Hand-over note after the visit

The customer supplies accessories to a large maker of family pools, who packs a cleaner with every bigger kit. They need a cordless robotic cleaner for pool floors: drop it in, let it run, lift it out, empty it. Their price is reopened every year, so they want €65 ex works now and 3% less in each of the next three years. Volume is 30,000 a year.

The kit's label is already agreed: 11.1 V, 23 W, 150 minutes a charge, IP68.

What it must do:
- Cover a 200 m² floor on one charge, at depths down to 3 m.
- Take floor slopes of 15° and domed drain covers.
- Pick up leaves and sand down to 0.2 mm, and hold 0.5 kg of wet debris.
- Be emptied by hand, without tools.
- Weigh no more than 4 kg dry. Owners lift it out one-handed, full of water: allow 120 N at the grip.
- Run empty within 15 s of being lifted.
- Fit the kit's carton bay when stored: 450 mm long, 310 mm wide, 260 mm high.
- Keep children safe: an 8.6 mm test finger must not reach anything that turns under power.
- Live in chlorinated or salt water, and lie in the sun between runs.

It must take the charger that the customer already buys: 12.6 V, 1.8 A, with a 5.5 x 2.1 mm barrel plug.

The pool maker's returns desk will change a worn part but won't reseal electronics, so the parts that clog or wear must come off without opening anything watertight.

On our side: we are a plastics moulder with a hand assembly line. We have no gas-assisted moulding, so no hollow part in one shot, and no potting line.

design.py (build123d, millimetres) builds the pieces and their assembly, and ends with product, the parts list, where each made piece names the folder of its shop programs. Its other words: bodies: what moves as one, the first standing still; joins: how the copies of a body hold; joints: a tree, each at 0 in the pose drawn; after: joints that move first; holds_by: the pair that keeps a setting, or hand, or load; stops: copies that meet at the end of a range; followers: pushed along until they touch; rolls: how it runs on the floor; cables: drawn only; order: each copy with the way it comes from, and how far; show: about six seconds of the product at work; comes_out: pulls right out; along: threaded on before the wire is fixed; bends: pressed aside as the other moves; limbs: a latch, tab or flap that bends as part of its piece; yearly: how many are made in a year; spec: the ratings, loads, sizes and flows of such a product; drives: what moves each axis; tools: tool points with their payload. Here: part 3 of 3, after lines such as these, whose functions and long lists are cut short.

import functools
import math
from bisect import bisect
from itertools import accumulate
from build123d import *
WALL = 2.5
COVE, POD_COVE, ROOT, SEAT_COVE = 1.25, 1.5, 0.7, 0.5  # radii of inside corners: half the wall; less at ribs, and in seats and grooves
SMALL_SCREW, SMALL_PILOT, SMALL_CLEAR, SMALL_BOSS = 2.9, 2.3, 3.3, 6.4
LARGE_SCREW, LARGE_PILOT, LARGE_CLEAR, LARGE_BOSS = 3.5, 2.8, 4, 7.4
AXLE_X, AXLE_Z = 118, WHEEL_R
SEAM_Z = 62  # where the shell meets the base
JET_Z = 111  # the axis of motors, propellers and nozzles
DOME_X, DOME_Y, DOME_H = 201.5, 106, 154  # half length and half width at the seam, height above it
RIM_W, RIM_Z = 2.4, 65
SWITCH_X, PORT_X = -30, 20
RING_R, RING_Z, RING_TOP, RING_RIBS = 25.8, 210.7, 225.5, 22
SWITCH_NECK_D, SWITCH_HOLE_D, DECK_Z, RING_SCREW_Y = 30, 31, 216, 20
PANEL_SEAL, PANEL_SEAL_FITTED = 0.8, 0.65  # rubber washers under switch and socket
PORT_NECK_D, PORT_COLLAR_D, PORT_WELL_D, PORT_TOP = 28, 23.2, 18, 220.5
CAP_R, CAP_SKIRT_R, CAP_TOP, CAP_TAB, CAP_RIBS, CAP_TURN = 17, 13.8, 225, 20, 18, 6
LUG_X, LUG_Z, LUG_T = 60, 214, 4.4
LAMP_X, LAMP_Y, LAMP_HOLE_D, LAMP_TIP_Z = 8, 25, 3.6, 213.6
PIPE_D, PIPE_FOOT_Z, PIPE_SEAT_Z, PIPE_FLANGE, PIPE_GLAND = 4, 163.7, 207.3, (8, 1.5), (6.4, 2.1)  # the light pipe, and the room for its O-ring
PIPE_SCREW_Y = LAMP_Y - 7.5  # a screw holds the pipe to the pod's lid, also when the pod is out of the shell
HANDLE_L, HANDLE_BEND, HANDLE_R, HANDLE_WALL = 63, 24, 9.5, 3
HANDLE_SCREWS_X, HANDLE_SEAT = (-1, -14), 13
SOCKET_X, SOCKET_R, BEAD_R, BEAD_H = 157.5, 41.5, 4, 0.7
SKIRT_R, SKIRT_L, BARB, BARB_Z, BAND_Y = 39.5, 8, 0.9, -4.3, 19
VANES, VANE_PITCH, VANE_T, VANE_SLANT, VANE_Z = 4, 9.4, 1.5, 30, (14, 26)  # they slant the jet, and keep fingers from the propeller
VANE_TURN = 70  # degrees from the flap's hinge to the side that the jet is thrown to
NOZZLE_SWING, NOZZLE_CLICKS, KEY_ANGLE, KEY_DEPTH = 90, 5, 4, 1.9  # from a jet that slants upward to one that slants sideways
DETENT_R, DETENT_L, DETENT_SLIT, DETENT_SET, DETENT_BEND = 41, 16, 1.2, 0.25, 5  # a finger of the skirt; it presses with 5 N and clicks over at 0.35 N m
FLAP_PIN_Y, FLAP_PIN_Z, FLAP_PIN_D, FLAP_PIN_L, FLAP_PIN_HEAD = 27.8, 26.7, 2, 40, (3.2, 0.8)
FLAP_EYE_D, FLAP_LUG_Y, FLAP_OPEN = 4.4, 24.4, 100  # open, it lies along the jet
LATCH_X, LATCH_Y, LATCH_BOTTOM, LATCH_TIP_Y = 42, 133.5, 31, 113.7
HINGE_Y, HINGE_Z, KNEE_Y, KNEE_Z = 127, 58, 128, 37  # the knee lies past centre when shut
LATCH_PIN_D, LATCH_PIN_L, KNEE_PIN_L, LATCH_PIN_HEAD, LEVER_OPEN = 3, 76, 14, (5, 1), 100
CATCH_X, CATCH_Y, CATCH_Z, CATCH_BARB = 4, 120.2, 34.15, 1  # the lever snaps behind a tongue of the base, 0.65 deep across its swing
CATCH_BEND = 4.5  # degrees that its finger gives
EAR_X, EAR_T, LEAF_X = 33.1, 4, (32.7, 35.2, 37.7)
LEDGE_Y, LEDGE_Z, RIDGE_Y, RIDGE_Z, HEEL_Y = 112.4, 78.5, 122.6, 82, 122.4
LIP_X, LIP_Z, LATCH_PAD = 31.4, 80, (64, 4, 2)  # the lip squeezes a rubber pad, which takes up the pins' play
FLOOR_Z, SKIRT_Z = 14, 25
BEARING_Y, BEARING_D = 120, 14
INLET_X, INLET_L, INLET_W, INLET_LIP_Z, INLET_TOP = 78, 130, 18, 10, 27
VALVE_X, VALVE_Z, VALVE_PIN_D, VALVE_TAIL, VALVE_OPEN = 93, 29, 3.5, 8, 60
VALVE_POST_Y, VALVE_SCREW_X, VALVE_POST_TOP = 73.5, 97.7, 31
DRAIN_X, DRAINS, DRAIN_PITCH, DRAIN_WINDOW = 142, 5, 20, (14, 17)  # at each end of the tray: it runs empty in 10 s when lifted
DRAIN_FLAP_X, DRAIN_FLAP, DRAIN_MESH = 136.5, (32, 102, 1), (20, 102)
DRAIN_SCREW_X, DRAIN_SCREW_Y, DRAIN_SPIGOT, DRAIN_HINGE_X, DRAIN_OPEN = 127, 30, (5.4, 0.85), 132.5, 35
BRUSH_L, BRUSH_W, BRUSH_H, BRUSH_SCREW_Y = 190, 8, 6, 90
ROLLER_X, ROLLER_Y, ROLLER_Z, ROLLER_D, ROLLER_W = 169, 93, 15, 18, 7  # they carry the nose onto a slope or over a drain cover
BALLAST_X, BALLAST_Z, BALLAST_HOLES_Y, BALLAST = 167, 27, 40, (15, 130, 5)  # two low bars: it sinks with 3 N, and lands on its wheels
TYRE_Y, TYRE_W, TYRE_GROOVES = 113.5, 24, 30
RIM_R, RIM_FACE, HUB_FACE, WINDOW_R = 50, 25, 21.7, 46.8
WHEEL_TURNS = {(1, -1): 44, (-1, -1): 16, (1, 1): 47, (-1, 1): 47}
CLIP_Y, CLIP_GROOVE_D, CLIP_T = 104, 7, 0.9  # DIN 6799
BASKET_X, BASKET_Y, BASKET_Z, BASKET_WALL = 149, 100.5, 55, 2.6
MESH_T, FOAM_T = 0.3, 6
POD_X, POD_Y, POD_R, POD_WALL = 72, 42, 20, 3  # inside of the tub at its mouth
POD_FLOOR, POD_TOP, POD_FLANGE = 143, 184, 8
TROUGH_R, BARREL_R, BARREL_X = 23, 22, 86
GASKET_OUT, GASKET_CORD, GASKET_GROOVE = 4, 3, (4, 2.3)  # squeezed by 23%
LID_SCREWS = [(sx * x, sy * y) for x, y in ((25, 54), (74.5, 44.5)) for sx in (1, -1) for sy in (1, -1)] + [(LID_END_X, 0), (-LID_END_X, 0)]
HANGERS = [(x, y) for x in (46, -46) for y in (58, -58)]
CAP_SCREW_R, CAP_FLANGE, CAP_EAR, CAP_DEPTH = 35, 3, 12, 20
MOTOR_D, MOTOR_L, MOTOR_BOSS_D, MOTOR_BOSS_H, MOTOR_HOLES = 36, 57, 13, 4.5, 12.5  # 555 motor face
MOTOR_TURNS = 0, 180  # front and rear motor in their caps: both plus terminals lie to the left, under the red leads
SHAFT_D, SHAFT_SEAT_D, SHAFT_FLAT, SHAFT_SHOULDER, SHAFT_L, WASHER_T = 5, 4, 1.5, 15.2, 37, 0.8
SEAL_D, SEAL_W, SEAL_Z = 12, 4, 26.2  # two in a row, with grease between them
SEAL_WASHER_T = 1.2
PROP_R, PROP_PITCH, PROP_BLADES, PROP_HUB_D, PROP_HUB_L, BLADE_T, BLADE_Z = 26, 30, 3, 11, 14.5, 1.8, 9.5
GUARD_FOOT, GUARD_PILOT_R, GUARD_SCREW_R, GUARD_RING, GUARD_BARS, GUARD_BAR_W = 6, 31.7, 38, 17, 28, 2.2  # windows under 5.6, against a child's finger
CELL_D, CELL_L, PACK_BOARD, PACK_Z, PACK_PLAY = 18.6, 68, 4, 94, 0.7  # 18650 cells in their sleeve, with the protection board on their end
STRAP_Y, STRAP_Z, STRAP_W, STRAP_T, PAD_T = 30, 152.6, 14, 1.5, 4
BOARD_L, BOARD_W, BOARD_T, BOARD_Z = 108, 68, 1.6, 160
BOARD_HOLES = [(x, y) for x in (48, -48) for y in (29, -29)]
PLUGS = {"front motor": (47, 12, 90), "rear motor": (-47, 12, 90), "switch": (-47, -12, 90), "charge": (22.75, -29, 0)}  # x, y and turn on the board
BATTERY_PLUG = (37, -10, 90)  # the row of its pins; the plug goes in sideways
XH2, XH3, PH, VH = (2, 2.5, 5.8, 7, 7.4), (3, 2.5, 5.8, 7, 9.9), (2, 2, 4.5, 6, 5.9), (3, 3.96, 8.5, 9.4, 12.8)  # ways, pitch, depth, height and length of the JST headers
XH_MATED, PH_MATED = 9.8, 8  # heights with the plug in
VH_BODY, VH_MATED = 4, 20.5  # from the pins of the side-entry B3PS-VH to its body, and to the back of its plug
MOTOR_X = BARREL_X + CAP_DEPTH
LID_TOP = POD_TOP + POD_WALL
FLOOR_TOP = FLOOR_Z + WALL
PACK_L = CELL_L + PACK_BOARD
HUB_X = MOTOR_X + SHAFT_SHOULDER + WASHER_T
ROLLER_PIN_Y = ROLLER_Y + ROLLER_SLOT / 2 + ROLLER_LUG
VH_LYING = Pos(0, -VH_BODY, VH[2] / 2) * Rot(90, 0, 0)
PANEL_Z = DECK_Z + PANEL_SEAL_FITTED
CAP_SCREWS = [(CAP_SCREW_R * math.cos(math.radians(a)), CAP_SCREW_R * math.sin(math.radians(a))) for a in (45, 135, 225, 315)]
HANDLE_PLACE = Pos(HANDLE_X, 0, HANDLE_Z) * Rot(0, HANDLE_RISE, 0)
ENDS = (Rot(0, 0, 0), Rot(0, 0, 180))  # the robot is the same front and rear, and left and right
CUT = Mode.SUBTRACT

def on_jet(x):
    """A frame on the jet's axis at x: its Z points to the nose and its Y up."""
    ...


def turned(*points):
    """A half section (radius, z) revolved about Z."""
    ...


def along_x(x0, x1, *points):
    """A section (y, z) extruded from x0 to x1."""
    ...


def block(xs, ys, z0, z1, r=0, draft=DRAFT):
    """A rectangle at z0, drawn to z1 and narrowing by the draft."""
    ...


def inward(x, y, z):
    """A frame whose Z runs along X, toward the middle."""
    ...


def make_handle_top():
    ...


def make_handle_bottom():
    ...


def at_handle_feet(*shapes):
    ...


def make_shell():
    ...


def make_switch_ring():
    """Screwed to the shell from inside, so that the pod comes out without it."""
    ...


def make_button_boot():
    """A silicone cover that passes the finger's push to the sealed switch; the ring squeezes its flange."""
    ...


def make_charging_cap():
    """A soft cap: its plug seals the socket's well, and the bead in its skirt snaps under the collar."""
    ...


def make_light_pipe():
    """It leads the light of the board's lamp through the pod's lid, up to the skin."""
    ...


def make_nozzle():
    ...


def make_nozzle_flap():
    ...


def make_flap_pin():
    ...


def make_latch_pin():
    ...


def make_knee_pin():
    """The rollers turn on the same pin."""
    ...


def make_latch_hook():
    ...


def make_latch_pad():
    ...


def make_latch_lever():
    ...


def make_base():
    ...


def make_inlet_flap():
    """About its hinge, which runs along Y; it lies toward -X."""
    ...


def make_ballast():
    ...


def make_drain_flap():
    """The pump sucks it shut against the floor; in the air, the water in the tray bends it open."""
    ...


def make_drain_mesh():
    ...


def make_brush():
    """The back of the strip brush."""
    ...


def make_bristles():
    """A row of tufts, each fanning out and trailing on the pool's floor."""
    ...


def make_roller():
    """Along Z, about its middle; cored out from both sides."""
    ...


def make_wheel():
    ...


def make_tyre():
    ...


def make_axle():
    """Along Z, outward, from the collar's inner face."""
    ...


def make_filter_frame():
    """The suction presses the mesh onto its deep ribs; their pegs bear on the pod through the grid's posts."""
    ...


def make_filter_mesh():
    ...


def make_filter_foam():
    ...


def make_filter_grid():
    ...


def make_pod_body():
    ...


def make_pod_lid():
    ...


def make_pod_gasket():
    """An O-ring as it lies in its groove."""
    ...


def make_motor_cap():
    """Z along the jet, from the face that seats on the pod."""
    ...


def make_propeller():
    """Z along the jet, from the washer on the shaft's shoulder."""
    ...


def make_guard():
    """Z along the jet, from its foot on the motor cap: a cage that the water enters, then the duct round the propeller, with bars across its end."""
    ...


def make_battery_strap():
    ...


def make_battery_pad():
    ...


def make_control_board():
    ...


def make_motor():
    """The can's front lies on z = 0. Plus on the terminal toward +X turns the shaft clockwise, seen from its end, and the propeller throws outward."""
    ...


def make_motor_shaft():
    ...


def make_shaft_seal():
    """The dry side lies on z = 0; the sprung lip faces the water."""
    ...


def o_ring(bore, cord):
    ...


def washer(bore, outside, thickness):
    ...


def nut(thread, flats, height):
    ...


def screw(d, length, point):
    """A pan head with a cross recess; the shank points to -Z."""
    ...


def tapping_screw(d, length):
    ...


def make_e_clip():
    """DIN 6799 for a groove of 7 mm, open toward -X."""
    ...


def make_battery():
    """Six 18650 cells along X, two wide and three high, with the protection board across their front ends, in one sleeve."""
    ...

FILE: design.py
def make_switch():
    """The head seats on z = 0."""
    with BuildPart() as switch:
        add(turned((0, -18), (5, -18), (5, -12), (6, -12), (6, 0), (7, 0), (7, 0.7), (6.2, 1.5), (4.6, 1.5), (4.6, -2.6), (0, -2.6)))
        add([block((x - 0.25, x + 0.25), 1.1, -18, -23, draft=0) for x in (2.5, -2.5)])
    return switch.part


def make_switch_plunger():
    with BuildPart() as plunger:
        add(turned((0, -1), (4.5, -1), (4.5, 3.5, 0.3), (0, 3.5)))
    return plunger.part


def make_charging_socket():
    """For a barrel plug 5.5 x 2.1; the flange seats on z = 0."""
    with BuildPart() as socket:
        add(turned((0, -14), (6, -14), (6, 0), (6.9, 0), (6.9, 1.5), (6.4, 2), (3.15, 2), (3.15, -8), (1, -8), (1, 1, 0.6), (0, 1)))
        add([block(1.1, (y - 0.2, y + 0.2), -14, -18.5, draft=0) for y in (0, -4)])
    return socket.part


def header(deep, high, long):
    """A shrouded, keyed board header along X."""
    half = long / 2
    with BuildPart() as part:
        add(block(half, deep / 2, 0, high, draft=0))
        add(block(half - 0.8, deep / 2 - 0.8, 2, high, draft=0), mode=CUT)
        add(block(0.6, (0, deep), 3, high, draft=0), mode=CUT)
    return part.part


def plug(deep, high, long, mated):
    half = long / 2 - 0.85
    with BuildPart() as part:
        add(block(half, deep / 2 - 0.85, 2, mated, draft=0))
        add(block(0.5, (0, deep / 2), 3.2, high, draft=0))  # key
    return part.part


def make_battery_header():
    """It lies on the board, open toward -Y; its pins bend down through it at the origin."""
    ways, pitch, deep, *_ = VH
    with BuildPart() as part:
        add(VH_LYING * header(*VH[2:]))
        with GridLocations(pitch, 0, ways, 1):
            add(along_x(-0.55, 0.55, (0.55, -3.4), (0.55, deep / 2 + 0.55), (-VH_BODY, deep / 2 + 0.55), (-VH_BODY, deep / 2 - 0.55), (-0.55, deep / 2 - 0.55), (-0.55, -3.4)))
    return part.part


# ---------------------------------------------------------------- places

WHEELS = {"front right wheel": (1, -1), "rear right wheel": (-1, -1), "front left wheel": (1, 1), "rear left wheel": (-1, 1)}
FLIP = Rot(180, 0, 0)


def at_axles(y, turning=True):
    """A frame on each axle, y out from the middle, with Z outward."""
    return [Pos(sx * AXLE_X, sy * y, AXLE_Z) * Rot(-90 * sy, 0, 0) * Rot(0, 0, WHEEL_TURNS[sx, sy] if turning else -90 * sy) for sx, sy in WHEELS.values()]


def at_rollers(y):
    """A frame on each roller's axis, y out from the middle, with Z inward."""
    return [Pos(sx * ROLLER_X, sy * y, ROLLER_Z) * Rot(90 * sy, 0, 0) for sx, sy in WHEELS.values()]


def at_jets(x, *spots):
    return [end * on_jet(x) * Pos(*spot) for end in ENDS for spot in spots or [(0, 0)]]


def at_corners(x, y, z):
    return [Pos(sx * x, sy * y, z) for sx in (1, -1) for sy in (1, -1)]


def point(place, *local):
    return [round(v, 3) for v in (place * Pos(*local)).position]


def way(place, *local):
    return [round(v, 4) for v in (place * Pos(*local)).position - place.position]


NOZZLES = [place * Rot(0, 0, -VANE_TURN) for place in at_jets(SOCKET_X)]
ROLLERS = {name.replace("wheel", "roller"): corner for name, corner in WHEELS.items()}
MOTOR_SCREWS = (MOTOR_HOLES, 0), (-MOTOR_HOLES, 0)
CAP_PLACE = Pos(PORT_X, 0) * Rot(0, 0, CAP_TURN)
BOARD_TOP = BOARD_Z + BOARD_T
PACK_TOP = PACK_Z + 3 * CELL_D + 0.1

if __name__ == "__main__":
    wheel, tyre, axle, clip, shim, roller = make_wheel(), make_tyre(), make_axle(), make_e_clip(), washer(8.1, 14, 0.5), make_roller()
    inlet_flap, drain_flap, drain_mesh, large_washer, ballast = make_inlet_flap(), make_drain_flap(), make_drain_mesh(), washer(3.2, 9, WASHER_T), make_ballast()
    hook, lever, latch_pad, latch_pin, knee_pin = make_latch_hook(), make_latch_lever(), make_latch_pad(), make_latch_pin(), make_knee_pin()
    nozzle, flap, flap_pin, hub_washer = make_nozzle(), make_nozzle_flap(), make_flap_pin(), washer(4.3, 9, WASHER_T)
    cap, cap_ring, motor, shaft, seal = make_motor_cap(), o_ring(45, 2), make_motor(), make_motor_shaft(), make_shaft_seal()
    sealing_washer, motor_screw, propeller, lock_nut, guard = washer(3.05, 6.35, SEAL_WASHER_T), screw(3, 8, 0.4), make_propeller(), nut(3, 5.5, 4), make_guard()
    short_screw, long_screw = (tapping_screw(SMALL_SCREW, length) for length in (9.5, 13))
    large_screw, panel_seal = tapping_screw(LARGE_SCREW, 13), washer(12, 15, PANEL_SEAL)
    small_header, small_plug = header(*XH2[2:]), plug(*XH2[2:], XH_MATED)
    on_board = [Pos(x, y, BOARD_TOP) * Rot(0, 0, turn) for x, y, turn in (*PLUGS.values(), BATTERY_PLUG)]
    assembly = Compound(children=[
        Location() * make_base(),  # Base-1
        *[place * wheel for place in at_axles(TYRE_Y)],  # Wheel
        *[place * tyre for place in at_axles(TYRE_Y)],  # Tyre
        *[place * axle for place in at_axles(BEARING_Y + 0.3)],  # Axle
        *[place * shim for place in at_axles(CLIP_Y + CLIP_T + 0.1)],  # Axle shim
        *[place * clip for place in at_axles(CLIP_Y + 0.025, turning=False)],  # Axle clip
        *[place * roller for place in at_rollers(ROLLER_Y)],  # Roller
        *[place * knee_pin for place in at_rollers(ROLLER_PIN_Y)],  # Roller pin
        Pos(0, 0, FLOOR_Z) * make_brush(),  # Brush-1
        Pos(0, 0, FLOOR_Z) * make_bristles(),  # Bristles-1
        *[end * Pos(0, BRUSH_SCREW_Y, FLOOR_Z) * FLIP * long_screw for end in ENDS],  # Brush screw
        *[end * Pos(BALLAST_X, 0, BALLAST_Z) * ballast for end in ENDS],  # Ballast
        *[place * large_screw for place in at_corners(BALLAST_X, BALLAST_HOLES_Y, BALLAST_Z + BALLAST[2])],  # Ballast screw
        *[end * Pos(VALVE_X, 0, VALVE_Z) * inlet_flap for end in ENDS],  # Inlet flap
        *[place * large_washer for place in at_corners(VALVE_SCREW_X, VALVE_POST_Y, VALVE_POST_TOP)],  # Flap washer
        *[place * short_screw for place in at_corners(VALVE_SCREW_X, VALVE_POST_Y, VALVE_POST_TOP + WASHER_T)],  # Short screw
        *[end * Pos(DRAIN_X, 0, FLOOR_TOP) * drain_mesh for end in ENDS],  # Drain mesh
        *[end * Pos(DRAIN_FLAP_X, 0, FLOOR_Z - DRAIN_FLAP[2]) * drain_flap for end in ENDS],  # Drain flap
        *[place * FLIP * large_washer for place in at_corners(DRAIN_SCREW_X, DRAIN_SCREW_Y, FLOOR_Z - DRAIN_SPIGOT[1])],  # Flap washer
        *[place * FLIP * short_screw for place in at_corners(DRAIN_SCREW_X, DRAIN_SCREW_Y, FLOOR_Z - DRAIN_SPIGOT[1] - WASHER_T)],  # Short screw
        *[end * lever for end in ENDS],  # Latch lever
        *[end * hook for end in ENDS],  # Latch hook
        *[end * inward(LEAF_X[2] + 0.2, HINGE_Y, HINGE_Z) * latch_pin for end in ENDS],  # Latch pin
        *[end * inward(sx * (EAR_X + EAR_T), KNEE_Y, KNEE_Z) * knee_pin for end in ENDS for sx in (1, -1)],  # Knee pin
        Location() * make_filter_frame(),  # Filter frame-1
        Pos(0, 0, BASKET_Z - MESH_T) * make_filter_mesh(),  # Filter mesh-1
        Pos(0, 0, RIM_Z) * make_filter_foam(),  # Filter foam-1
        Location() * make_filter_grid(),  # Filter grid-1
        Location() * make_shell(),  # Shell-1

        *[end * Pos(0, RIDGE_Y - SEAT_COVE - LATCH_PAD[1] / 2, LEDGE_Z) * latch_pad for end in ENDS],  # Latch pad
        HANDLE_PLACE * make_handle_top(),  # Handle top-1
        HANDLE_PLACE * make_handle_bottom(),  # Handle bottom-1
        *[place * FLIP * large_screw for place in at_handle_feet(*[Pos(x, 0, -HANDLE_SEAT) for x in HANDLE_SCREWS_X])],  # Large screw
        *[Pos(x, y, POD_TOP) * FLIP * large_screw for x, y in HANGERS],  # Large screw
        Pos(SWITCH_X, 0) * make_switch_ring(),  # Switch ring-1
        Pos(SWITCH_X, 0) * make_button_boot(),  # Button boot-1
        CAP_PLACE * make_charging_cap(),  # Charging cap-1
        *[place * nozzle for place in NOZZLES],  # Nozzle
        *[place * flap for place in NOZZLES],  # Nozzle flap
        *[place * inward(FLAP_PIN_L / 2, FLAP_PIN_Y, FLAP_PIN_Z) * flap_pin for place in NOZZLES],  # Flap pin
        Location() * make_pod_body(),  # Pod body-1
        Location() * make_pod_lid(),  # Pod lid-1
        Pos(0, 0, POD_TOP - GASKET_GROOVE[1] / 2) * make_pod_gasket(),  # Pod O-ring-1
        Pos(LAMP_X, LAMP_Y) * make_light_pipe(),  # Light pipe-1
        Pos(LAMP_X, LAMP_Y, PIPE_SEAT_Z - PIPE_GLAND[1] / 2) * o_ring(PIPE_D, 1.5),  # Lamp O-ring-1
        Pos(LAMP_X, PIPE_SCREW_Y, PIPE_SEAT_Z + PIPE_FLANGE[1]) * short_screw,  # Lamp screw-1
        *[Pos(x, y, LID_TOP) * short_screw for x, y in LID_SCREWS],  # Short screw
        *[place * cap for place in at_jets(BARREL_X)],  # Motor cap
        *[place * cap_ring for place in at_jets(BARREL_X + 0.75)],  # Cap O-ring
        *[place * long_screw for place in at_jets(BARREL_X + CAP_FLANGE, *CAP_SCREWS)],  # Cap screw
        *[place * Rot(0, 0, turn) * motor for place, turn in zip(at_jets(MOTOR_X), MOTOR_TURNS)],  # Motor
        *[place * shaft for place in at_jets(MOTOR_X)],  # Motor shaft
        *[place * seal for place in at_jets(BARREL_X + SEAL_Z, (0, 0, 0), (0, 0, SEAL_W))],  # Shaft seal
        *[place * sealing_washer for place in at_jets(MOTOR_X + POD_WALL, *MOTOR_SCREWS)],  # Sealing washer
        *[place * motor_screw for place in at_jets(MOTOR_X + POD_WALL + SEAL_WASHER_T, *MOTOR_SCREWS)],  # Motor screw
        *[place * hub_washer for place in at_jets(MOTOR_X + SHAFT_SHOULDER)],  # Hub washer
        *[place * propeller for place in at_jets(HUB_X)],  # Propeller
        *[place * large_washer for place in at_jets(HUB_X + PROP_HUB_L)],  # Nut washer
        *[place * lock_nut for place in at_jets(HUB_X + PROP_HUB_L + WASHER_T)],  # Propeller nut
        *[place * guard for place in at_jets(BARREL_X + GUARD_FOOT)],  # Guard
        *[place * short_screw for place in at_jets(BARREL_X + GUARD_FOOT + WALL, (GUARD_SCREW_R, 0), (-GUARD_SCREW_R, 0))],  # Guard screw
        Pos(0, 0, PACK_Z) * make_battery(),  # Battery-1
        Pos(0, 0, (PACK_TOP + STRAP_Z - PAD_T) / 2) * make_battery_pad(),  # Battery pad-1
        Pos(0, 0, STRAP_Z) * make_battery_strap(),  # Battery strap-1
        *[Pos(0, y, STRAP_Z + STRAP_T) * short_screw for y in (STRAP_Y, -STRAP_Y)],  # Short screw
        Pos(0, 0, BOARD_Z) * make_control_board(),  # Control board-1
        *[Pos(x, y, BOARD_TOP) * short_screw for x, y in BOARD_HOLES],  # Short screw
        *[place * small_header for place in on_board[:2]],  # Header
        *[place * small_plug for place in on_board[:2]],  # Plug
        on_board[2] * header(*PH[2:]),  # Switch header-1
        on_board[2] * plug(*PH[2:], PH_MATED),  # Switch plug-1
        on_board[3] * header(*XH3[2:]),  # Charge header-1
        on_board[3] * plug(*XH3[2:], XH_MATED),  # Charge plug-1
        on_board[-1] * make_battery_header(),  # Battery header-1
        on_board[-1] * VH_LYING * plug(*VH[2:], VH_MATED - VH_BODY),  # Battery plug-1
        *[Pos(SWITCH_X, y, RING_Z - WALL) * FLIP * short_screw for y in (RING_SCREW_Y, -RING_SCREW_Y)],  # Short screw
        *[Pos(x, 0, (DECK_Z + PANEL_Z - PANEL_SEAL) / 2) * panel_seal for x in (SWITCH_X, PORT_X)],  # Panel seal
        Pos(SWITCH_X, 0, PANEL_Z) * make_switch(),  # Switch-1
        Pos(SWITCH_X, 0, PANEL_Z) * make_switch_plunger(),  # Switch plunger-1
        Pos(SWITCH_X, 0, DECK_Z - WALL - 3) * nut(12, 14, 3),  # Switch nut-1
        Pos(PORT_X, 0, PANEL_Z) * make_charging_socket(),  # Charging socket-1
        Pos(PORT_X, 0, DECK_Z - WALL - 4.3) * nut(12, 14, 4.3),  # Socket nut-1
    ])


def copies(name, *numbers):
    return [f"{name}-{n}" for n in numbers]


def made(folder, material, finish, **more):
    return {"folder": folder, "material": material, "finish": finish, **more}


def bought(name, material, finish, grams, **more):
    return {"bought": name, "material": material, "finish": finish, "grams": grams, **more}


def thread(male, d, pitch, z0, z1, x=0):
    return {"male": male, "d": d, "pitch": pitch, "from": [x, 0, z0], "to": [x, 0, z1]}


def put(names, *towards, travel=40):
    return {"put": [names] if isinstance(names, str) else names, **({"from": list(towards), "travel": travel} if towards else {})}


def lead(d, colour, *points):
    """A wire inside the hood through points (x, y, z), each with the way that it heads there."""
    return {"d": d, "finish": f"{colour} plastic", "through": [["hood", list(p[:3]), list(p[3:])] for p in points]}


WHITE, CYAN, BLACK, STEEL = "#ebe9f0 plastic", "#10b0e0 plastic", "#1c1c22 plastic", "stainless steel"
MOTOR = "brushed DC motor 555, 12 V 22 W, 2800 rpm, stainless shaft 5 mm, stepped to 4 mm with flat and M3 end"
BRUSH = "strip brush 190 x 21, 34 tufts of soft nylon 0.1 x 15 in a PP back 8 x 6 with two holes"
SWITCH = "push button IP68, M12 x 0.75 with nut, momentary, 6 N, 24 V 2 A"
SOCKET = "sealed DC barrel socket, panel 5.5 x 2.1, M12, 24 V 5 A"
SMALL_PLUG, LARGE_PLUG = "JST XH 2-way header and keyed plug, 3 A", "JST VH 3-way side-entry header and latching plug, 10 A"
SWITCH_PLUG, CHARGE_PLUG = "JST PH 2-way header and keyed plug, 2 A", "JST XH 3-way header and keyed plug, 3 A"  # only the two motors, which are wired alike, share a kind of plug
SIDES = ((1, "left", 1), (2, "right", -1))
JETS = ((1, "front", 1), (2, "rear", -1))
PLUG_TOP = BOARD_TOP + XH_MATED
INLET_SET, DRAIN_SET, LID_SET, STRAP_SET, BOARD_SET, RING_SET = (copies("Short screw", *range(*span)) for span in ((1, 5), (5, 9), (9, 19), (19, 21), (21, 25), (25, 27)))
HEADERS, TOP_PLUGS = [*copies("Header", 1, 2), "Switch header-1", "Charge header-1", "Battery header-1"], [*copies("Plug", 1, 2), "Switch plug-1", "Charge plug-1"]


def motor_leads(name, sx):
    x, y, _ = PLUGS[f"{name} motor"]
    return [lead(1.6, colour, (sx * (MOTOR_X - MOTOR_L - 5), s * 12, JET_Z + 1, 0, 0, 1), (sx * 45, s * 8, 134, sx * 0.3, 0, 1), (sx * 62, y + s * 1.25, BOARD_Z, 0, 0, 1), (sx * 62, y + s * 1.25, PLUG_TOP, 0, 0, 1),
                 (x + sx * 7.5, y + s * 1.25, PLUG_TOP + 7, -sx, 0, 0), (x, y + s * 1.25, PLUG_TOP, 0, 0, -1)) for s, colour in ((1, "red"), (-1, "black"))]


def battery_leads():
    (x, y, _), low, high = BATTERY_PLUG, PACK_TOP - 6, BOARD_TOP + VH[2] / 2
    return [lead(d, colour, (PACK_L / 2, y + 2 + s * VH[1] * 0.6, low, 1, 0, 0), (56, y + s * VH[1], low + 2, 1, 0, 0.15), (66, y + s * VH[1], high - 9, 0, 0, 1), (x + VH_MATED, y + s * VH[1], high, -1, 0, 0))
            for s, d, colour in ((1, 2, "red"), (0, 1.2, "yellow"), (-1, 2, "black"))]


def panel_leads():
    """Each lies in a loop over the board, so that it can be plugged with the lid lifted."""
    (sx, sy, _), (cx, cy, _), loop = PLUGS["switch"], PLUGS["charge"], PLUG_TOP + 4.5
    return [*[lead(1.2, "blue", (SWITCH_X + s * 2.5, 0, PANEL_Z - 22.5, 0, 0, -1), (SWITCH_X + 6, -4, loop + 3 - s, 1, -0.7, -0.4), (-12, -20, loop - s, 0, -1, 0), (-26, -33, loop - s, -1, 0, 0),
                   (sx + 4, sy - 9, loop + 2 - s, -0.5, 1, 0), (sx, sy - s * PH[1] / 2, BOARD_TOP + PH_MATED, 0, 0, -1)) for s in (1, -1)],
            *[lead(1.6, colour, (PORT_X, y, PANEL_Z - 18, 0, 0, -1), (PORT_X, 8, loop + 3 - s, 0, 1, -0.4), (28, 20, loop - s, 1, 0, 0), (36, 6, loop - s, 0, -1, 0),
                   (cx + 6, cy + 9, loop + 2 - s, -0.5, -1, 0), (cx + s * XH3[1], cy, PLUG_TOP, 0, 0, -1)) for s, y, colour in ((1, 0, "red"), (-1, -4, "black"))]]


def tether():
    x, y, _ = point(CAP_PLACE, CAP_TAB + 0.5, 0, 0)
    return {"d": 0.9, "finish": "black plastic", "through": [["hood", list(p[:3]), list(p[3:])] for p in (
        (x, y, PORT_TOP, 0, 0, 1), (x + 4, y + 2, CAP_TOP + 3, 1, 0.4, 0), (LUG_X - 2, 12, 219, 1, 0.3, -0.6), (LUG_X, 0, LUG_Z + 0.5, 0, -1, 0), (LUG_X + 6, -12, 213, 1, -0.6, 0),
        (LUG_X + 22, 0, 211, 0, 1, 0), (LUG_X + 8, 20, 212.5, -1, 0.3, 0.1), (x + 2, y + 8, 216.5, -0.5, -1, 0), (x, y, PORT_TOP, 0, 0, 1))]}


def drive_steps(n, name, sx):
    pair = 2 * n - 1, 2 * n
    return [{"group": f"{name} drive", "steps": [put(f"Motor cap-{n}"), *[put(f"Shaft seal-{k}", sx, 0, 0, travel=12) for k in pair], put([f"Motor-{n}", f"Motor shaft-{n}"], -sx, 0, 0, travel=70),
                                                put(copies("Sealing washer", *pair), sx, 0, 0), put(copies("Motor screw", *pair), sx, 0, 0), put(f"Cap O-ring-{n}", -sx, 0, 0, travel=60)]},
            put(f"@{name} drive", sx, 0, 0, travel=70), put(copies("Cap screw", *range(4 * n - 3, 4 * n + 1)), sx, 0, 0, travel=70),
            *[put(f"{piece}-{n}", sx, 0, 0) for piece in ("Hub washer", "Propeller", "Nut washer", "Propeller nut")],
            put(f"Guard-{n}", sx, 0, 0, travel=70), put(copies("Guard screw", *pair), sx, 0, 0, travel=70)]


def nozzle_steps(n, name, sx):
    place = NOZZLES[n - 1]
    return [{"group": f"{name} nozzle", "steps": [put(f"Nozzle-{n}"), put(f"Nozzle flap-{n}", sx, 0, 0), put(f"Flap pin-{n}", *way(place, 1, 0, 0), travel=50)]}, put(f"@{name} nozzle", sx, 0, 0, travel=60)]


def wheel_steps(n, sy):
    return [put(f"Roller-{n}", 0, 0, -1, travel=20), put(f"Roller pin-{n}", 0, sy, 0, travel=25),
            {"group": f"wheel {n}", "steps": [put(f"Wheel-{n}"), put(f"Tyre-{n}", 0, sy, 0), put(f"Axle-{n}", 0, -sy, 0)]},
            put(f"@wheel {n}", 0, sy, 0), put(f"Axle shim-{n}", 0, -sy, 0, travel=10), put(f"Axle clip-{n}", 0, 0, 1, travel=20)]


def hook_steps(n, sy):
    return [{"put": [f"Latch hook-{n}"], "path": [[0, 0, 4], [0, sy * 30, 0]]},
            *[{"put": [f"Knee pin-{k}"], "path": [[sx * sy * (KNEE_PIN_L + 1), 0, 0], [0, 0, -30]]} for k, sx in ((2 * n - 1, 1), (2 * n, -1))]]


product = {
    "name": "Cordless robotic pool cleaner",
    "yearly": 30000,
    "pieces": {
        "Shell": made("shell", "ASA", WHITE),
        "Base": made("base", "ABS", BLACK),
        "Handle top": made("handle_top", "ASA", CYAN),
        "Handle bottom": made("handle_bottom", "ASA", CYAN),
        "Switch ring": made("switch_ring", "ASA", CYAN),
        "Button boot": made("button_boot", "silicone", "#33363f rubber"),
        "Charging cap": made("charging_cap", "silicone", CYAN),
        "Nozzle": made("nozzle", "ASA", BLACK),
        "Nozzle flap": made("nozzle_flap", "PVC", "#dcdcec plastic"),  # heavier than water, so that it falls shut
        "Flap pin": made("flap_pin", "stainless steel 316", STEEL),
        "Latch hook": made("latch_hook", "ASA", CYAN),
        "Latch lever": made("latch_lever", "ASA", CYAN),
        "Latch pad": made("latch_pad", "rubber EPDM", "black rubber"),
        "Knee pin": made("knee_pin", "stainless steel 316", STEEL),
        "Roller pin": made("knee_pin", "stainless steel 316", STEEL),
        "Roller": made("roller", "PP", BLACK),
        "Latch pin": made("latch_pin", "stainless steel 316", STEEL),
        "Wheel": made("wheel", "PP", "#77789a plastic"),
        "Tyre": made("tyre", "TPE", "black rubber"),
        "Axle": made("axle", "stainless steel 316", STEEL),
        "Inlet flap": made("inlet_flap", "ABS", "grey plastic"),
        "Drain flap": made("drain_flap", "rubber EPDM", "black rubber"),
        "Drain mesh": made("drain_mesh", "fabric", "white fabric"),  # woven polyester, 180 micrometres
        "Ballast": made("ballast", "stainless steel 316", STEEL),
        "Filter frame": made("filter_frame", "PP", "light grey plastic"),
        "Filter mesh": made("filter_mesh", "fabric", "white fabric"),  # woven polypropylene, 180 micrometres
        "Filter foam": made("filter_foam", "foam", "#3a78c2 foam"),  # open cells, 45 to the inch
        "Filter grid": made("filter_grid", "PP", "light grey plastic"),
        "Pod body": made("pod_body", "PP-GF30", "#d6dccb plastic"),
        "Pod lid": made("pod_lid", "PP-GF30", "#d6dccb plastic"),
        "Light pipe": made("light_pipe", "PC", "clear"),
        "Motor cap": made("motor_cap", "PP-GF30", "#d6dccb plastic"),
        "Propeller": made("propeller", "PA6-GF30", "#d8c690 plastic"),
        "Guard": made("guard", "PC", "clear"),
        "Battery strap": made("battery_strap", "galvanised steel DX51D", "zinc steel"),
        "Battery pad": made("battery_pad", "foam", "black foam"),
        "Control board": made("control_board", "FR4", "green"),
        "Motor": bought(MOTOR, "steel", "zinc steel", 205, threads=[thread(False, 3, 0.5, 0, -5, x) for x, _ in MOTOR_SCREWS]),
        "Motor shaft": bought(MOTOR, STEEL, STEEL, 13, threads=[thread(True, 3, 0.5, SHAFT_SHOULDER + WASHER_T + PROP_HUB_L - 0.5, SHAFT_L)]),
        "Shaft seal": bought("rotary shaft seal 5 x 12 x 4, nbr, stainless spring, greased", "rubber NBR", "black rubber", 0.6),
        "Battery": bought("lithium-ion pack 3S2P of 18650 cells, 11.1 V 5.2 Ah, with protection board and thermistor", "steel", "#2a62b8 plastic", 295),
        "Switch": bought(SWITCH, "stainless steel 304", STEEL, 5, threads=[thread(True, 12, 0.75, 0, -12)]),
        "Switch plunger": bought(SWITCH, "stainless steel 304", STEEL, 0.8),
        "Switch nut": bought(SWITCH, "nickel brass", "nickel", 1.1, threads=[thread(False, 12, 0.75, 0, 3)]),
        "Charging socket": bought(SOCKET, "PA6-GF30", "black plastic", 2.6, threads=[thread(True, 12, 1, 0, -14)]),
        "Socket nut": bought(SOCKET, "nickel brass", "nickel", 2.1, threads=[thread(False, 12, 1, 0, 4.3)]),
        "Header": bought(SMALL_PLUG, "PA6", "white plastic", 0.3),
        "Plug": bought(SMALL_PLUG, "PA6", "white plastic", 0.2),
        "Switch header": bought(SWITCH_PLUG, "PA6", "white plastic", 0.2),
        "Switch plug": bought(SWITCH_PLUG, "PA6", "white plastic", 0.1),
        "Charge header": bought(CHARGE_PLUG, "PA6", "white plastic", 0.4),
        "Charge plug": bought(CHARGE_PLUG, "PA6", "white plastic", 0.3),
        "Battery header": bought(LARGE_PLUG, "PA6", "white plastic", 1),
        "Battery plug": bought(LARGE_PLUG, "PA6", "white plastic", 0.8),
        "Pod O-ring": bought("O-ring 139 x 3, silicone, 50 Shore", "silicone", "red rubber", 3.7),
        "Cap O-ring": bought("O-ring 45 x 2, EPDM", "rubber EPDM", "black rubber", 0.5),
        "Lamp O-ring": bought("O-ring 4 x 1.5, EPDM", "rubber EPDM", "black rubber", 0.04),
        "Panel seal": bought("flat washer 12 x 15 x 0.8, EPDM", "rubber EPDM", "black rubber", 0.06),
        "Sealing washer": bought("bonded seal 3.05 x 6.35 x 1.2, stainless with nitrile lip", "stainless steel 316", STEEL, 0.15),
        "Brush": bought(BRUSH, "PP", "black plastic", 7.5),
        "Bristles": bought(BRUSH, "PA6", "black plastic", 1.5, flexible=True),
        "Axle shim": bought("shim ring 8 x 14 x 0.5, stainless, DIN 988", "stainless steel 316", STEEL, 0.4),
        **{name: bought("large washer M3, ISO 7093, stainless", "stainless steel 316", STEEL, 0.35) for name in ("Flap washer", "Nut washer")},
        **{name: {"bought": size, "material": "stainless steel 316", "finish": STEEL} for name, size in {
            "Axle clip": "DIN6799 7", "Propeller nut": "ISO10511 M3", "Hub washer": "ISO7089 M4", "Short screw": "TAPPING 2.9x9.5", "Guard screw": "TAPPING 2.9x9.5", "Lamp screw": "TAPPING 2.9x9.5", "Cap screw": "TAPPING 2.9x13",
            "Motor screw": "ISO7045 M3x8",  # with a locking patch
            "Brush screw": "TAPPING 2.9x13", "Large screw": "TAPPING 3.5x13", "Ballast screw": "TAPPING 3.5x13"}.items()},
    },
    "bodies": {
        "base": ["Base-1"],
        "hood": ["Shell-1", *copies("Latch pad", 1, 2), "Handle top-1", "Handle bottom-1", *copies("Large screw", *range(1, 9)), "Switch ring-1", "Button boot-1", "Charging cap-1", "Pod body-1", "Pod lid-1", "Pod O-ring-1",
                 "Light pipe-1", "Lamp O-ring-1", "Lamp screw-1", *LID_SET, *STRAP_SET, *BOARD_SET, *RING_SET, *copies("Cap screw", *range(1, 9)), "Battery-1", "Battery pad-1", "Battery strap-1", "Control board-1", *HEADERS, *TOP_PLUGS, "Battery plug-1",
                 "Switch-1", "Switch nut-1", "Charging socket-1", "Socket nut-1",
                 *[c for name in ("Motor cap", "Cap O-ring", "Motor", "Guard", "Panel seal") for c in copies(name, 1, 2)],
                 *[c for name in ("Shaft seal", "Sealing washer", "Motor screw", "Guard screw") for c in copies(name, 1, 2, 3, 4)]],
        "button": ["Switch plunger-1"],
        **{name: [f"Wheel-{n}", f"Tyre-{n}", f"Axle-{n}", f"Axle clip-{n}", f"Axle shim-{n}"] for n, name in enumerate(WHEELS, 1)},
        **{name: [f"Roller-{n}"] for n, name in enumerate(ROLLERS, 1)},
        **{f"{name} propeller": [f"Propeller-{n}", f"Motor shaft-{n}", f"Hub washer-{n}", f"Nut washer-{n}", f"Propeller nut-{n}"] for n, name, _ in JETS},
        **{f"{name} nozzle": [f"Nozzle-{n}", f"Flap pin-{n}"] for n, name, _ in JETS},
        **{f"{name} flap": [f"Nozzle flap-{n}"] for n, name, _ in JETS},
        **{f"{name} inlet": [f"Inlet flap-{n}"] for n, name, _ in JETS},
        **{f"{name} lever": [f"Latch lever-{n}", f"Latch pin-{n}"] for n, name, _ in SIDES},
        **{f"{name} hook": [f"Latch hook-{n}", *copies("Knee pin", 2 * n - 1, 2 * n)] for n, name, _ in SIDES},
    },
    "joins": [
        ["Handle top-1", "Handle bottom-1", "weld"], ["Filter mesh-1", "Filter frame-1", "weld"], ["Filter grid-1", "Filter frame-1", "snap"], ["Filter frame-1", "Base-1", "rests"],
        ["Charging cap-1", "Pod lid-1", "snap"], ["Battery pad-1", "Battery strap-1", "glue"], *[[name, "Control board-1", "solder"] for name in HEADERS],
        *[pair for n in (1, 2, 3, 4) for pair in ([f"Tyre-{n}", f"Wheel-{n}", "press"], [f"Axle-{n}", f"Wheel-{n}", "press"], [f"Roller pin-{n}", "Base-1", "press"],
                                                  [f"Shaft seal-{n}", f"Motor cap-{(n + 1) // 2}", "press"])],
        *[pair for n in (1, 2) for pair in ([f"Drain mesh-{n}", "Base-1", "glue"], [f"Flap pin-{n}", f"Nozzle-{n}", "press"], [f"Nozzle-{n}", "Shell-1", "snap"], [f"Latch pad-{n}", "Shell-1", "glue"],
                                            [f"Latch lever-{n}", "Base-1", "snap"], [f"Latch pin-{n}", f"Latch lever-{n}", "press"], *[[knee, f"Latch hook-{n}", "press"] for knee in copies("Knee pin", 2 * n - 1, 2 * n)])],
    ],
    "joints": [
        *[{"name": name, "type": "hinge", "on": "base", "moves": name, "at": [sx * AXLE_X, sy * BEARING_Y, AXLE_Z], "axis": [0, 1, 0]} for name, (sx, sy) in WHEELS.items()],
        *[{"name": name, "type": "hinge", "on": "base", "moves": name, "at": [sx * ROLLER_X, sy * ROLLER_Y, ROLLER_Z], "axis": [0, 1, 0]} for name, (sx, sy) in ROLLERS.items()],
        *[{"name": f"{name} lever", "type": "hinge", "on": "base", "moves": f"{name} lever", "at": [0, sy * HINGE_Y, HINGE_Z], "axis": [sy, 0, 0], "range": [0, LEVER_OPEN], "holds_by": [f"Latch lever-{n}", "Base-1"]}
          for n, name, sy in SIDES],
        *[{"name": f"{name} hook", "type": "hinge", "on": f"{name} lever", "moves": f"{name} hook", "at": [0, sy * KNEE_Y, KNEE_Z], "axis": [sy, 0, 0], "range": [-170, 0], "holds_by": "hand"} for _, name, sy in SIDES],
        {"name": "hood", "type": "slide", "on": "base", "moves": "hood", "at": [0, 0, SEAM_Z], "axis": [0, 0, 1], "range": [0, 60], "comes_out": True, "holds_by": "hand", "after": {"left lever": LEVER_OPEN, "right lever": LEVER_OPEN, "left hook": -LEVER_OPEN, "right hook": -LEVER_OPEN}},
        {"name": "button", "type": "slide", "on": "hood", "moves": "button", "at": [SWITCH_X, 0, PANEL_Z], "axis": [0, 0, -1], "range": [0, 1.5]},
        *[joint for n, name, sx in JETS for joint in (
            {"name": f"{name} propeller", "type": "hinge", "on": "hood", "moves": f"{name} propeller", "at": [sx * MOTOR_X, 0, JET_Z], "axis": [-sx, 0, 0]},
            {"name": f"{name} nozzle", "type": "hinge", "on": "hood", "moves": f"{name} nozzle", "at": [sx * SOCKET_X, 0, JET_Z], "axis": [sx, 0, 0],
             "range": [0, NOZZLE_SWING], "holds_by": [f"Nozzle-{n}", "Shell-1"]},
            {"name": f"{name} flap", "type": "hinge", "on": f"{name} nozzle", "moves": f"{name} flap", "at": point(NOZZLES[n - 1], 0, FLAP_PIN_Y, FLAP_PIN_Z), "axis": way(NOZZLES[n - 1], -1, 0, 0),
             "range": [0, FLAP_OPEN], "holds_by": "load"},
            {"name": f"{name} inlet", "type": "hinge", "on": "base", "moves": f"{name} inlet", "at": [sx * VALVE_X, 0, VALVE_Z], "axis": [0, sx, 0], "range": [0, VALVE_OPEN], "holds_by": "load"})],
    ],
    "limbs": [
        *[{"name": f"{name} catch", "of": f"Latch lever-{n}", "box": [[-CATCH_X - 1, CATCH_Y - 5, CATCH_Z - 2], [CATCH_X + 1, LATCH_Y - WALL, CATCH_Z + 2]],
           "at": [0, sy * (LATCH_Y - WALL), CATCH_Z - 0.6], "axis": [sy, 0, 0], "range": [0, CATCH_BEND]} for n, name, sy in SIDES],
        *[limb for n, name, sx in JETS for limb in (
            {"name": f"{name} detent", "of": f"Nozzle-{n}", "box": [[-3.6, -DETENT_R - 1, -SKIRT_L - 1], [DETENT_L, 6.5 - SKIRT_R, -DETENT_SLIT / 2]],
             "at": point(NOZZLES[n - 1], DETENT_L, -math.sqrt((SKIRT_R - 1) ** 2 - DETENT_L**2), -SKIRT_L / 2), "axis": [-sx, 0, 0], "range": [0, DETENT_BEND]},
            {"name": f"{name} drain", "of": f"Drain flap-{n}", "box": [[DRAIN_HINGE_X - DRAIN_FLAP_X, -DRAIN_FLAP[1], -1], [DRAIN_FLAP[0], DRAIN_FLAP[1], 2]],
             "at": [sx * DRAIN_HINGE_X, 0, FLOOR_Z - DRAIN_FLAP[2] / 2], "axis": [0, sx, 0], "range": [0, DRAIN_OPEN]})],
    ],
    "followers": [
        *[follower for n, name, _ in SIDES for follower in (
            {"joint": f"{name} hook", "between": [f"Latch hook-{n}", "Shell-1"], "toward": 1}, {"joint": f"{name} catch", "between": [f"{name} catch", "Base-1"], "toward": -1})],
        *[{"joint": f"{name} detent", "between": [f"{name} detent", "Shell-1"], "toward": -1} for _, name, _ in JETS],
    ],
    "bends": [[f"Latch pad-{n}", f"Latch hook-{n}"] for n in (1, 2)],
    "stops": [
        *[{"joint": f"{name} lever", "at": 0, "between": [f"Latch lever-{n}", "Base-1"]} for n, name, _ in SIDES],
        *[{"joint": f"{name} flap", "at": FLAP_OPEN, "between": [f"Nozzle flap-{n}", f"Nozzle-{n}"]} for n, name, _ in JETS],
        *[{"joint": f"{name} inlet", "at": VALVE_OPEN, "between": [f"Inlet flap-{n}", "Base-1"]} for n, name, _ in JETS],
    ],
    # Direct drive: 120 L/min and 2.5 N of thrust take 0.043 N m. The jet slants upward: it drives with 2.2 N, at 20 m/min, and presses its end on the floor with 1.25 N.
    # A nozzle turned to its last click pushes its axle aside with 1.6 N instead, enough to slew wheels that carry 1.5 N under water; at no setting does the jet lift.
    "drives": [{"joint": f"{name} propeller", "by": [f"Motor-{n}", f"Motor shaft-{n}"], "rated": 0.05, "peak": 0.08, "speed": 2800 * 6, "brake": False} for n, name, _ in JETS],
    "tools": [{"on": "Base-1", "at": [0, 0, FLOOR_TOP], "payload_kg": 0.5}],  # wet debris in the tray
    "rolls": {"along": [1, 0, 0], "wheels": [[name, f"Tyre-{n}"] for n, name in enumerate(WHEELS, 1)]},
    # Rails: 11.1 V, 5 A fuse, from the pack through J1 (with its thermistor on the middle way); 3.3 V, 20 mA, from U2 (45 V in at most), which the pack or the charger feeds.
    # Charging, 12.6 V, 1.8 A: socket, J5, a fuse and the switch Q3, Q4 to the pack. U1 closes it only from 0 to 45 C and under 13 V at the socket, and looks again each second.
    # Front motor, 2 A: MOSFET Q1, plug J2. Rear motor: MOSFET Q2, plug J3. By their common shunt U1 holds a start to the plugs' 3 A, and stops on stall or dry running.
    # Accelerometer U3, on the board: at the knock of a wall (or after 60 s without one) U1 waits 2 s for the flap to fall, and runs the other motor. Upturned, it doesn't start.
    # Push button: input of U1 through J4; it starts the robot and cuts both drivers. The lamp on the board shows through the light pipe beside the charging cap.
    "cables": [*motor_leads("front", 1), *motor_leads("rear", -1), *battery_leads(), *panel_leads(), tether()],
    "order": [
        put("Base-1"), put(["Brush-1", "Bristles-1"], 0, 0, -1, travel=10), put(copies("Brush screw", 1, 2), 0, 0, -1),
        put(copies("Ballast", 1, 2), 0, 0, 1, travel=50), put(copies("Ballast screw", 1, 2, 3, 4), 0, 0, 1, travel=60),
        put(copies("Inlet flap", 1, 2), 0, 0, 1, travel=50), put(copies("Flap washer", 1, 2, 3, 4), 0, 0, 1), put(INLET_SET, 0, 0, 1, travel=50),
        put(copies("Drain mesh", 1, 2), 0, 0, 1, travel=60), put(copies("Drain flap", 1, 2), 0, 0, -1), put(copies("Flap washer", 5, 6, 7, 8), 0, 0, -1), put(DRAIN_SET, 0, 0, -1),
        *[step for n, _, sy in SIDES for step in (put(f"Latch lever-{n}", 0, sy, 0, travel=30), put(f"Latch pin-{n}", sy, 0, 0, travel=90))],
        *[step for n, (_, sy) in enumerate(WHEELS.values(), 1) for step in wheel_steps(n, sy)],
        {"group": "filter", "steps": [put("Filter frame-1"), put("Filter mesh-1", 0, 0, -1), put("Filter foam-1", 0, 0, 1), put("Filter grid-1", 0, 0, 1)]}, put("@filter", 0, 0, 1),
        {"group": "hood", "steps": [
            put("Shell-1"), put(copies("Latch pad", 1, 2), 0, 0, 1),
            {"group": "handle", "steps": [put("Handle bottom-1"), put("Handle top-1", *way(HANDLE_PLACE, 0, 0, 1))]}, put("@handle", *way(HANDLE_PLACE, 0, 0, 1)),
            put(copies("Large screw", 1, 2, 3, 4), *way(HANDLE_PLACE, 0, 0, -1), travel=130), put("Switch ring-1", 0, 0, 1), put(RING_SET, 0, 0, -1, travel=160),
            {"group": "pod", "steps": [
                put("Pod body-1"), *[step for jet in JETS for step in drive_steps(*jet)],
                put("Battery-1", 0, 0, 1, travel=100), {"group": "strap", "steps": [put("Battery strap-1"), put("Battery pad-1", 0, 0, -1)]}, put("@strap", 0, 0, 1), put(STRAP_SET, 0, 0, 1, travel=50),
                {"group": "board", "steps": [put("Control board-1"), put(HEADERS, 0, 0, 1)]}, put("@board", 0, 0, 1),
                # Each plug hangs on its leads; those of switch and socket go in with the lid held above the pod
                put(BOARD_SET, 0, 0, 1), put(TOP_PLUGS, 0, 0, 1), {"put": ["Battery plug-1"], "path": [[9, 0, 0], [0, 0, 30]]}, put("Pod O-ring-1", 0, 0, 1),
                {"group": "lid", "steps": [put("Pod lid-1"), put(copies("Panel seal", 1, 2), 0, 0, 1), put(["Switch-1", "Switch plunger-1"], 0, 0, 1), put("Switch nut-1", 0, 0, -1), put("Charging socket-1", 0, 0, 1), put("Socket nut-1", 0, 0, -1)]},
                put("@lid", 0, 0, 1), put(LID_SET, 0, 0, 1), put("Lamp O-ring-1", 0, 0, 1), put("Light pipe-1", 0, 0, 1, travel=60), put("Lamp screw-1", 0, 0, 1), put("Button boot-1", 0, 0, 1)]},
            put("@pod", 0, 0, -1, travel=165), put(copies("Large screw", 5, 6, 7, 8), 0, 0, -1, travel=140),
            put("Charging cap-1", 0, 0, 1),
            *[step for jet in JETS for step in nozzle_steps(*jet)]]},
        put("@hood", 0, 0, 1, travel=60), *[step for n, _, sy in SIDES for step in hook_steps(n, sy)],
    ],
    "show": [
        {"move": {"button": 1.5}, "seconds": 0.3},
        {"move": {"button": 0, "rear propeller": 360, "rear flap": FLAP_OPEN, "front inlet": VALVE_OPEN, "rear inlet": VALVE_OPEN}, "seconds": 0.6},
        {"move": {"rear propeller": 3600, "roll": 500}, "seconds": 1.8, "steady": True},
        {"move": {"rear flap": 0, "front flap": FLAP_OPEN, "front propeller": 360}, "seconds": 0.6},
        {"move": {"front propeller": 3600, "roll": 0}, "seconds": 1.8, "steady": True},
        {"move": {"front flap": 0, "front inlet": 0, "rear inlet": 0, "front drain": DRAIN_OPEN, "rear drain": DRAIN_OPEN}, "seconds": 0.5},
        {"move": {"front drain": 0, "rear drain": 0, "front nozzle": NOZZLE_SWING, "rear nozzle": NOZZLE_SWING / 2}, "seconds": 0.8},
    ],
    "spec": {"grams": 3600, "size": [2 * DOME_X, 2 * (TYRE_Y + RIM_FACE), None], "volts": 11.1, "watts": 23, "ip": 68, "run_hours": 2.5,
             "flows": [{"of": "water", "bar": 0.03, "in": [INLET_X, 0, INLET_LIP_Z + 2], "out": [-SOCKET_X - sum(VANE_Z) / 2, 0, JET_Z], "bore": 10,
                        "open": {"front inlet": VALVE_OPEN, "rear inlet": VALVE_OPEN, "rear flap": FLAP_OPEN}}],
             "loads": [{"on": "Handle top-1", "newtons": 120, "way": [0, 0, 1], "at": point(HANDLE_PLACE, -HANDLE_L, 0, 0)}]},  # lifted out full of water
}
